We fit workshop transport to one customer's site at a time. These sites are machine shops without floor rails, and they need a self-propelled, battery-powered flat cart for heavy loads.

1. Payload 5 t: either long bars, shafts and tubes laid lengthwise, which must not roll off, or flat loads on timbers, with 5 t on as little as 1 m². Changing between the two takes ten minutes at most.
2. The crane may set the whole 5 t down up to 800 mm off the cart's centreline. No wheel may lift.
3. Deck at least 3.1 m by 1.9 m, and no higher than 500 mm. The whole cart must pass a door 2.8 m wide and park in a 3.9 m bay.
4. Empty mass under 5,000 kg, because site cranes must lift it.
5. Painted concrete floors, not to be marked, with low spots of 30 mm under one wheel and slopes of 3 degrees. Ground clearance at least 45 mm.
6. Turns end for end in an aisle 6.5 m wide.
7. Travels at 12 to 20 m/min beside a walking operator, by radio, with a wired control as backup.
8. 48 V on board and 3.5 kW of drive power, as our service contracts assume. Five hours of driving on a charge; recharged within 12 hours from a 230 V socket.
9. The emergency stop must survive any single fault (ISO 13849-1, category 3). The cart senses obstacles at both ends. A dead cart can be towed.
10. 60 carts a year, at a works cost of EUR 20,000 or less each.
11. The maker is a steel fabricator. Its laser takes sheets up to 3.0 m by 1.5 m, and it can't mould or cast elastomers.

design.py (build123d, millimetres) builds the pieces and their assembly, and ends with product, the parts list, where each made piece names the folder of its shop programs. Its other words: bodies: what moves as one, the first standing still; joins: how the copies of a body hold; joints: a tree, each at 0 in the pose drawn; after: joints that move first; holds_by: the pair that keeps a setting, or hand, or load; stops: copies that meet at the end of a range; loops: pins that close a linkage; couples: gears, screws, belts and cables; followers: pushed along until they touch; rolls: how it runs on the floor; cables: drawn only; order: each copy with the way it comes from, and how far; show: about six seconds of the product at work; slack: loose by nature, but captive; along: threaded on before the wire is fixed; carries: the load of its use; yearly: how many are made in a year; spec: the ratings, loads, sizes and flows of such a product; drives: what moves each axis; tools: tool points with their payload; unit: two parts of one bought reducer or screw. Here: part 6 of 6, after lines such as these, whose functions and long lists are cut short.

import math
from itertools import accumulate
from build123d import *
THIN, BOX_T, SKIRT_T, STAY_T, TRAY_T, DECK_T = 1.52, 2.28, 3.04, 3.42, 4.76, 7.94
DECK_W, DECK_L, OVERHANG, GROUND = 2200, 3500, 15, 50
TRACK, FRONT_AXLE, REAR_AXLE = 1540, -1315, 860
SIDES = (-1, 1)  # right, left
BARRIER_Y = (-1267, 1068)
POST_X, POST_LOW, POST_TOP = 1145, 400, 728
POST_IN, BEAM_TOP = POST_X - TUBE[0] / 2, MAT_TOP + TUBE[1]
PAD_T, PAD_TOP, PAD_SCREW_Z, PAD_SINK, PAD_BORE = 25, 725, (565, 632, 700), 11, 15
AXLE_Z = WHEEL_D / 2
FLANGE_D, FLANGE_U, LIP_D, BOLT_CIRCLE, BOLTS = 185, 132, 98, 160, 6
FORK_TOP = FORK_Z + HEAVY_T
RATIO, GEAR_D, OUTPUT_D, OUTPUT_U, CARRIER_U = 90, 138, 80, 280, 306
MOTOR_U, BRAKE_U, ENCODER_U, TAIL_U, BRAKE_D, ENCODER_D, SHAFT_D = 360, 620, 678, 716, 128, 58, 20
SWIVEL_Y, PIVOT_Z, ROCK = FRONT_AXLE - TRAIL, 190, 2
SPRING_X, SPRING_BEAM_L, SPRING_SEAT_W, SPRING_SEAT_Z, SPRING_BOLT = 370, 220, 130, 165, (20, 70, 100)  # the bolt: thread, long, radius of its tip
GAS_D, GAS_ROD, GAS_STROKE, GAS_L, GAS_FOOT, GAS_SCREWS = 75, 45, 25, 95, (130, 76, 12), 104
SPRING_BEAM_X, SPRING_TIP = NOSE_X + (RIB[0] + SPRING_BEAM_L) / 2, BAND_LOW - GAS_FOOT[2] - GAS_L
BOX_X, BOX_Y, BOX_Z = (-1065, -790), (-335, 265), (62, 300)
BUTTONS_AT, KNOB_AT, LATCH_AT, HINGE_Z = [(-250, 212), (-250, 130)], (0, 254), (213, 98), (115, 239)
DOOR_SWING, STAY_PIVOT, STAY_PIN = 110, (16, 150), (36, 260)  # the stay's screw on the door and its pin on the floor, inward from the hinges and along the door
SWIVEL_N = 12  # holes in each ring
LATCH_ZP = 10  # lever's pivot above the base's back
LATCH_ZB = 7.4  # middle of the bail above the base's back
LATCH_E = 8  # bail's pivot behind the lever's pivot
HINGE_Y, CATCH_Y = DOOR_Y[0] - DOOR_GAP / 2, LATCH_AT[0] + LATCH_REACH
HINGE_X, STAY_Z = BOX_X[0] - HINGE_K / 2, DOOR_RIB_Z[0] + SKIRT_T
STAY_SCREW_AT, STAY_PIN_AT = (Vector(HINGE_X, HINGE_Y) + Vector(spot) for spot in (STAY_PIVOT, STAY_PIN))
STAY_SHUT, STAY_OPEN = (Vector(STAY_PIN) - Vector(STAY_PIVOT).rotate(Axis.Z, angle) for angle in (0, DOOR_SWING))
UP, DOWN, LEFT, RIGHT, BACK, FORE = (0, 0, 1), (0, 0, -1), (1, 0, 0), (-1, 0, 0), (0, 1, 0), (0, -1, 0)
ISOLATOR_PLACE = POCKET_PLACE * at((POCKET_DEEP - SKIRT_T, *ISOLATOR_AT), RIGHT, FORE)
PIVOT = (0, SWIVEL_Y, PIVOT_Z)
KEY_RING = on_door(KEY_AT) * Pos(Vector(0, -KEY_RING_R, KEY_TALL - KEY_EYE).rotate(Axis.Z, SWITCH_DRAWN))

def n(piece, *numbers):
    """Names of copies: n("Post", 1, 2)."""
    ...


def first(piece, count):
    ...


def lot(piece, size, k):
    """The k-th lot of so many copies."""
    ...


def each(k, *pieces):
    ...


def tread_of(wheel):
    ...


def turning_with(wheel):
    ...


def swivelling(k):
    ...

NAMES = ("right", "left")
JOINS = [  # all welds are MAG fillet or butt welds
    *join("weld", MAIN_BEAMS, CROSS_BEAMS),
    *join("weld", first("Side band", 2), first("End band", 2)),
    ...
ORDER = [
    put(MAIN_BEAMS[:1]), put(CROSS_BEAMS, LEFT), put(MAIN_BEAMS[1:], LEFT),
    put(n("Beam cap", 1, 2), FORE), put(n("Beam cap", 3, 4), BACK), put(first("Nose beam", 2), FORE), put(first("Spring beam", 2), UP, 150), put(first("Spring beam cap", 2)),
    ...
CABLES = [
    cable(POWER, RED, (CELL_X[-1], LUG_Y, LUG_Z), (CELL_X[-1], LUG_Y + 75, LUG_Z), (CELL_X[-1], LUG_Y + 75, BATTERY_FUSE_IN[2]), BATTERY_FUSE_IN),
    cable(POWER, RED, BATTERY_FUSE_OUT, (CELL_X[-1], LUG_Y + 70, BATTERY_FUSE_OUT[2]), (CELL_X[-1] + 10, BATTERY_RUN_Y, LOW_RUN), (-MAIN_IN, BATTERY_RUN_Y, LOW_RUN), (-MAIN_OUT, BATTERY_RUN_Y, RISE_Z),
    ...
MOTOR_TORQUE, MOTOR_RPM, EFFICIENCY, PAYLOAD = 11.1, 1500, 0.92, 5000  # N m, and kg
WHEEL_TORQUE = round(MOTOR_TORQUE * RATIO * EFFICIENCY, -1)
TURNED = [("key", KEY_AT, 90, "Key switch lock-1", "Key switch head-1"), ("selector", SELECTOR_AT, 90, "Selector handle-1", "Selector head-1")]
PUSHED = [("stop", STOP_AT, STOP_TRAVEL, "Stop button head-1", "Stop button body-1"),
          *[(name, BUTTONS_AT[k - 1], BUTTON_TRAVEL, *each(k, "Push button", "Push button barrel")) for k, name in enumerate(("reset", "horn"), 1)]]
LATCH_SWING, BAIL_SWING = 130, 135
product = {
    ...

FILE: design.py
    "bodies": {
        "frame": [],
        "rocker": [*[name for k in (1, 2) for name in each(k, "Rocker cheek", "Caster plate", "Rocker boss", "Boss ring", "Pivot bearing outer ring", "Swivel seat", "Swivel inner ring",
                                                           "Spring seat", "Spring bolt", "Spring bolt nut")],
                   *first("Rocker tie", 4), *first("Boss bolt", 2 * BOLTS), *first("Inner ring screw", 2 * SWIVEL_N)],
        **{body: copies for k, side in enumerate(NAMES, 1) for body, copies in {
            f"{side} wheel": turning_with(k), f"{side} rotor": n("Motor rotor", k), f"{side} caster": swivelling(k), f"{side} caster wheel": turning_with(k + 2),
            f"{side} plunger": n("Gas spring rod", k)}.items()},
        "door": [*each(1, "Box door", "Latch base", "Knob housing", "Knob nut", "Stay screw", "Charge meter", "Charge meter ring", "Key switch head", "Key switch nut", "Key switch contacts",
                       "Stop button body", "Stop button nut", "Stop button contacts", "Selector head", "Selector nut", "Selector contacts",
                       "Pendant socket shell", "Pendant socket insert", "Pendant socket pins", "Pendant socket nut", "Pendant socket bridge", "Pendant socket cap"), *lot("Hinge screw", 6, 2), *lot("Hinge nut", 6, 2),
                 *[name for k in (1, 2) for name in each(k, "Door rib", "Hinge door leaf", "Latch rivet", "Latch rivet mandrel", "Push button barrel", "Push button nut", "Push button contacts")]],
        "latch": ["Latch lever-1"], "bail": ["Latch bail-1"], "stay": ["Door stay-1"], "knob": each(1, "Star knob", "Star knob stud", "Knob cam"), "battery switch": ["Battery switch knob-1"],
        **{name: [moving] for name, _, _, moving, _ in TURNED + PUSHED},
        "key": ["Key switch lock-1", "Key ring-1"], "spare key": ["Spare key-1"],
    },
    "joins": JOINS,
    "joints": [
        {"name": "rocker", "type": "hinge", "on": "frame", "moves": "rocker", "at": PIVOT, "axis": BACK, "range": [-ROCK, ROCK]},  # it follows an uneven floor against the gas springs
        *[joint for side, s in zip(NAMES, SIDES) for joint in (
            {"name": f"{side} wheel", "type": "hinge", "on": "frame", "moves": f"{side} wheel", "at": [s * TRACK / 2, REAR_AXLE, AXLE_Z], "axis": LEFT},
            {"name": f"{side} rotor", "type": "hinge", "on": "frame", "moves": f"{side} rotor", "at": [s * (TRACK / 2 - MOTOR_U), REAR_AXLE, AXLE_Z], "axis": LEFT},
            {"name": f"{side} swivel", "type": "hinge", "on": "rocker", "moves": f"{side} caster", "at": [s * TRACK / 2, SWIVEL_Y, FORK_TOP], "axis": UP},
            {"name": f"{side} caster wheel", "type": "hinge", "on": f"{side} caster", "moves": f"{side} caster wheel", "at": [s * TRACK / 2, FRONT_AXLE, AXLE_Z], "axis": LEFT},
            {"name": f"{side} plunger", "type": "slide", "on": "frame", "moves": f"{side} plunger", "at": [s * SPRING_X, SWIVEL_Y, SPRING_TIP], "axis": UP, "range": [0, GAS_STROKE]})],
        {"name": "battery switch", "type": "hinge", "on": "frame", "moves": "battery switch", "at": list(ISOLATOR_PLACE.position), "axis": RIGHT, "range": [0, 90],
         "holds_by": each(1, "Battery switch knob", "Battery switch body")},
        {"name": "door", "type": "hinge", "on": "frame", "moves": "door", "at": [HINGE_X, HINGE_Y, HINGE_Z[0]], "axis": UP, "range": [0, DOOR_SWING],
         "after": {"knob": 90, "bail": BAIL_SWING, "latch": LATCH_SWING}, "holds_by": "hand"},
        {"name": "stay", "type": "hinge", "on": "door", "moves": "stay", "at": list(STAY_SCREW_AT + (0, 0, STAY_Z)), "axis": UP},
        {"name": "knob", "type": "hinge", "on": "door", "moves": "knob", "at": [BOX_X[0], *KNOB_AT], "axis": RIGHT, "range": [0, 90], "holds_by": each(1, "Star knob stud", "Knob housing")},
        {"name": "latch", "type": "hinge", "on": "door", "moves": "latch", "at": [BOX_X[0] - LATCH_ZP, *LATCH_AT], "axis": DOWN, "range": [0, LATCH_SWING], "after": {"bail": BAIL_SWING}, "holds_by": ["Latch bail-1", "Catch plate-1"]},
        {"name": "bail", "type": "hinge", "on": "latch", "moves": "bail", "at": [BOX_X[0] - LATCH_ZB, LATCH_AT[0] - LATCH_E, LATCH_AT[1]], "axis": UP, "slack": True},
        *[{"name": name, "type": kind, "on": "door", "moves": name, "at": [BOX_X[0], *spot], "axis": RIGHT, "range": [-travel, 0], "holds_by": [moving, fixed]}
          for kind, controls in (("hinge", TURNED), ("slide", PUSHED)) for name, spot, travel, moving, fixed in controls],
        {"name": "spare key", "type": "hinge", "on": "key", "moves": "spare key", "at": list(KEY_RING.position), "axis": RIGHT, "range": [0, 90], "slack": True},  # it slides round its ring
    ],
    "stops": [{"joint": "rocker", "at": -s * ROCK, "between": ["Rocker cheek-1", f"Rocker stop-{2 * k - 1}"]} for k, s in enumerate(SIDES, 1)]
             + [{"joint": "door", "at": 0, "between": ["Box door-1", "Door seal-1"]}, {"joint": "door", "at": DOOR_SWING, "between": ["Door stay-1", "Stay pin-1"]}],
    "loops": [{"between": ["stay", "frame"], "type": "slot", "at": list(STAY_PIN_AT + (0, 0, STAY_Z)), "axis": UP, "along": list(STAY_SHUT.normalized())}],
    "followers": [{"joint": f"{side} plunger", "between": each(k, "Gas spring rod", "Spring bolt"), "toward": -1} for k, side in enumerate(NAMES, 1)],
    "couples": [{"follows": f"{side} rotor", "drive": f"{side} wheel", "ratio": RATIO, "between": each(k, "Motor rotor", "Reducer output"), "unit": True} for k, side in enumerate(NAMES, 1)],
    "drives": [{"joint": f"{side} wheel", "by": each(k, "Motor stator", "Motor rotor"), "rated": WHEEL_TORQUE, "peak": 2 * WHEEL_TORQUE, "speed": 6 * MOTOR_RPM / RATIO, "brake": True} for k, side in enumerate(NAMES, 1)],
    "rolls": {"along": FORE, "wheels": [["right wheel", "Tread-1"], ["left wheel", "Tread-2"], ["right caster wheel", tread_of(3)], ["left caster wheel", tread_of(4)]]},
    "tools": [{"on": "Beam pad-1", "at": [0, sum(BARRIER_Y) / 2, BEAM_TOP + PAD_T], "payload_kg": PAYLOAD}],  # the load lies on both pads, and this is its middle
    "carries": [{"on": first("Beam pad", 2), "newtons": 9.81 * PAYLOAD}],
    "cables": CABLES,
    "order": ORDER,
    "show": [{"move": {"key": -90, "spare key": 90}, "seconds": 0.4}, {"light": True, "seconds": 0.3}, {"move": {"roll": 750}, "seconds": 3},
             {"move": {"roll": 600, "right swivel": 180, "left swivel": -180}, "seconds": 1.2}, {"move": {"roll": 0}, "seconds": 2.6}],
    "spec": {"size": [DECK_L, None, POST_TOP + SKIRT_T], "grams": 4300000, "volts": 48, "watts": 3500},
}
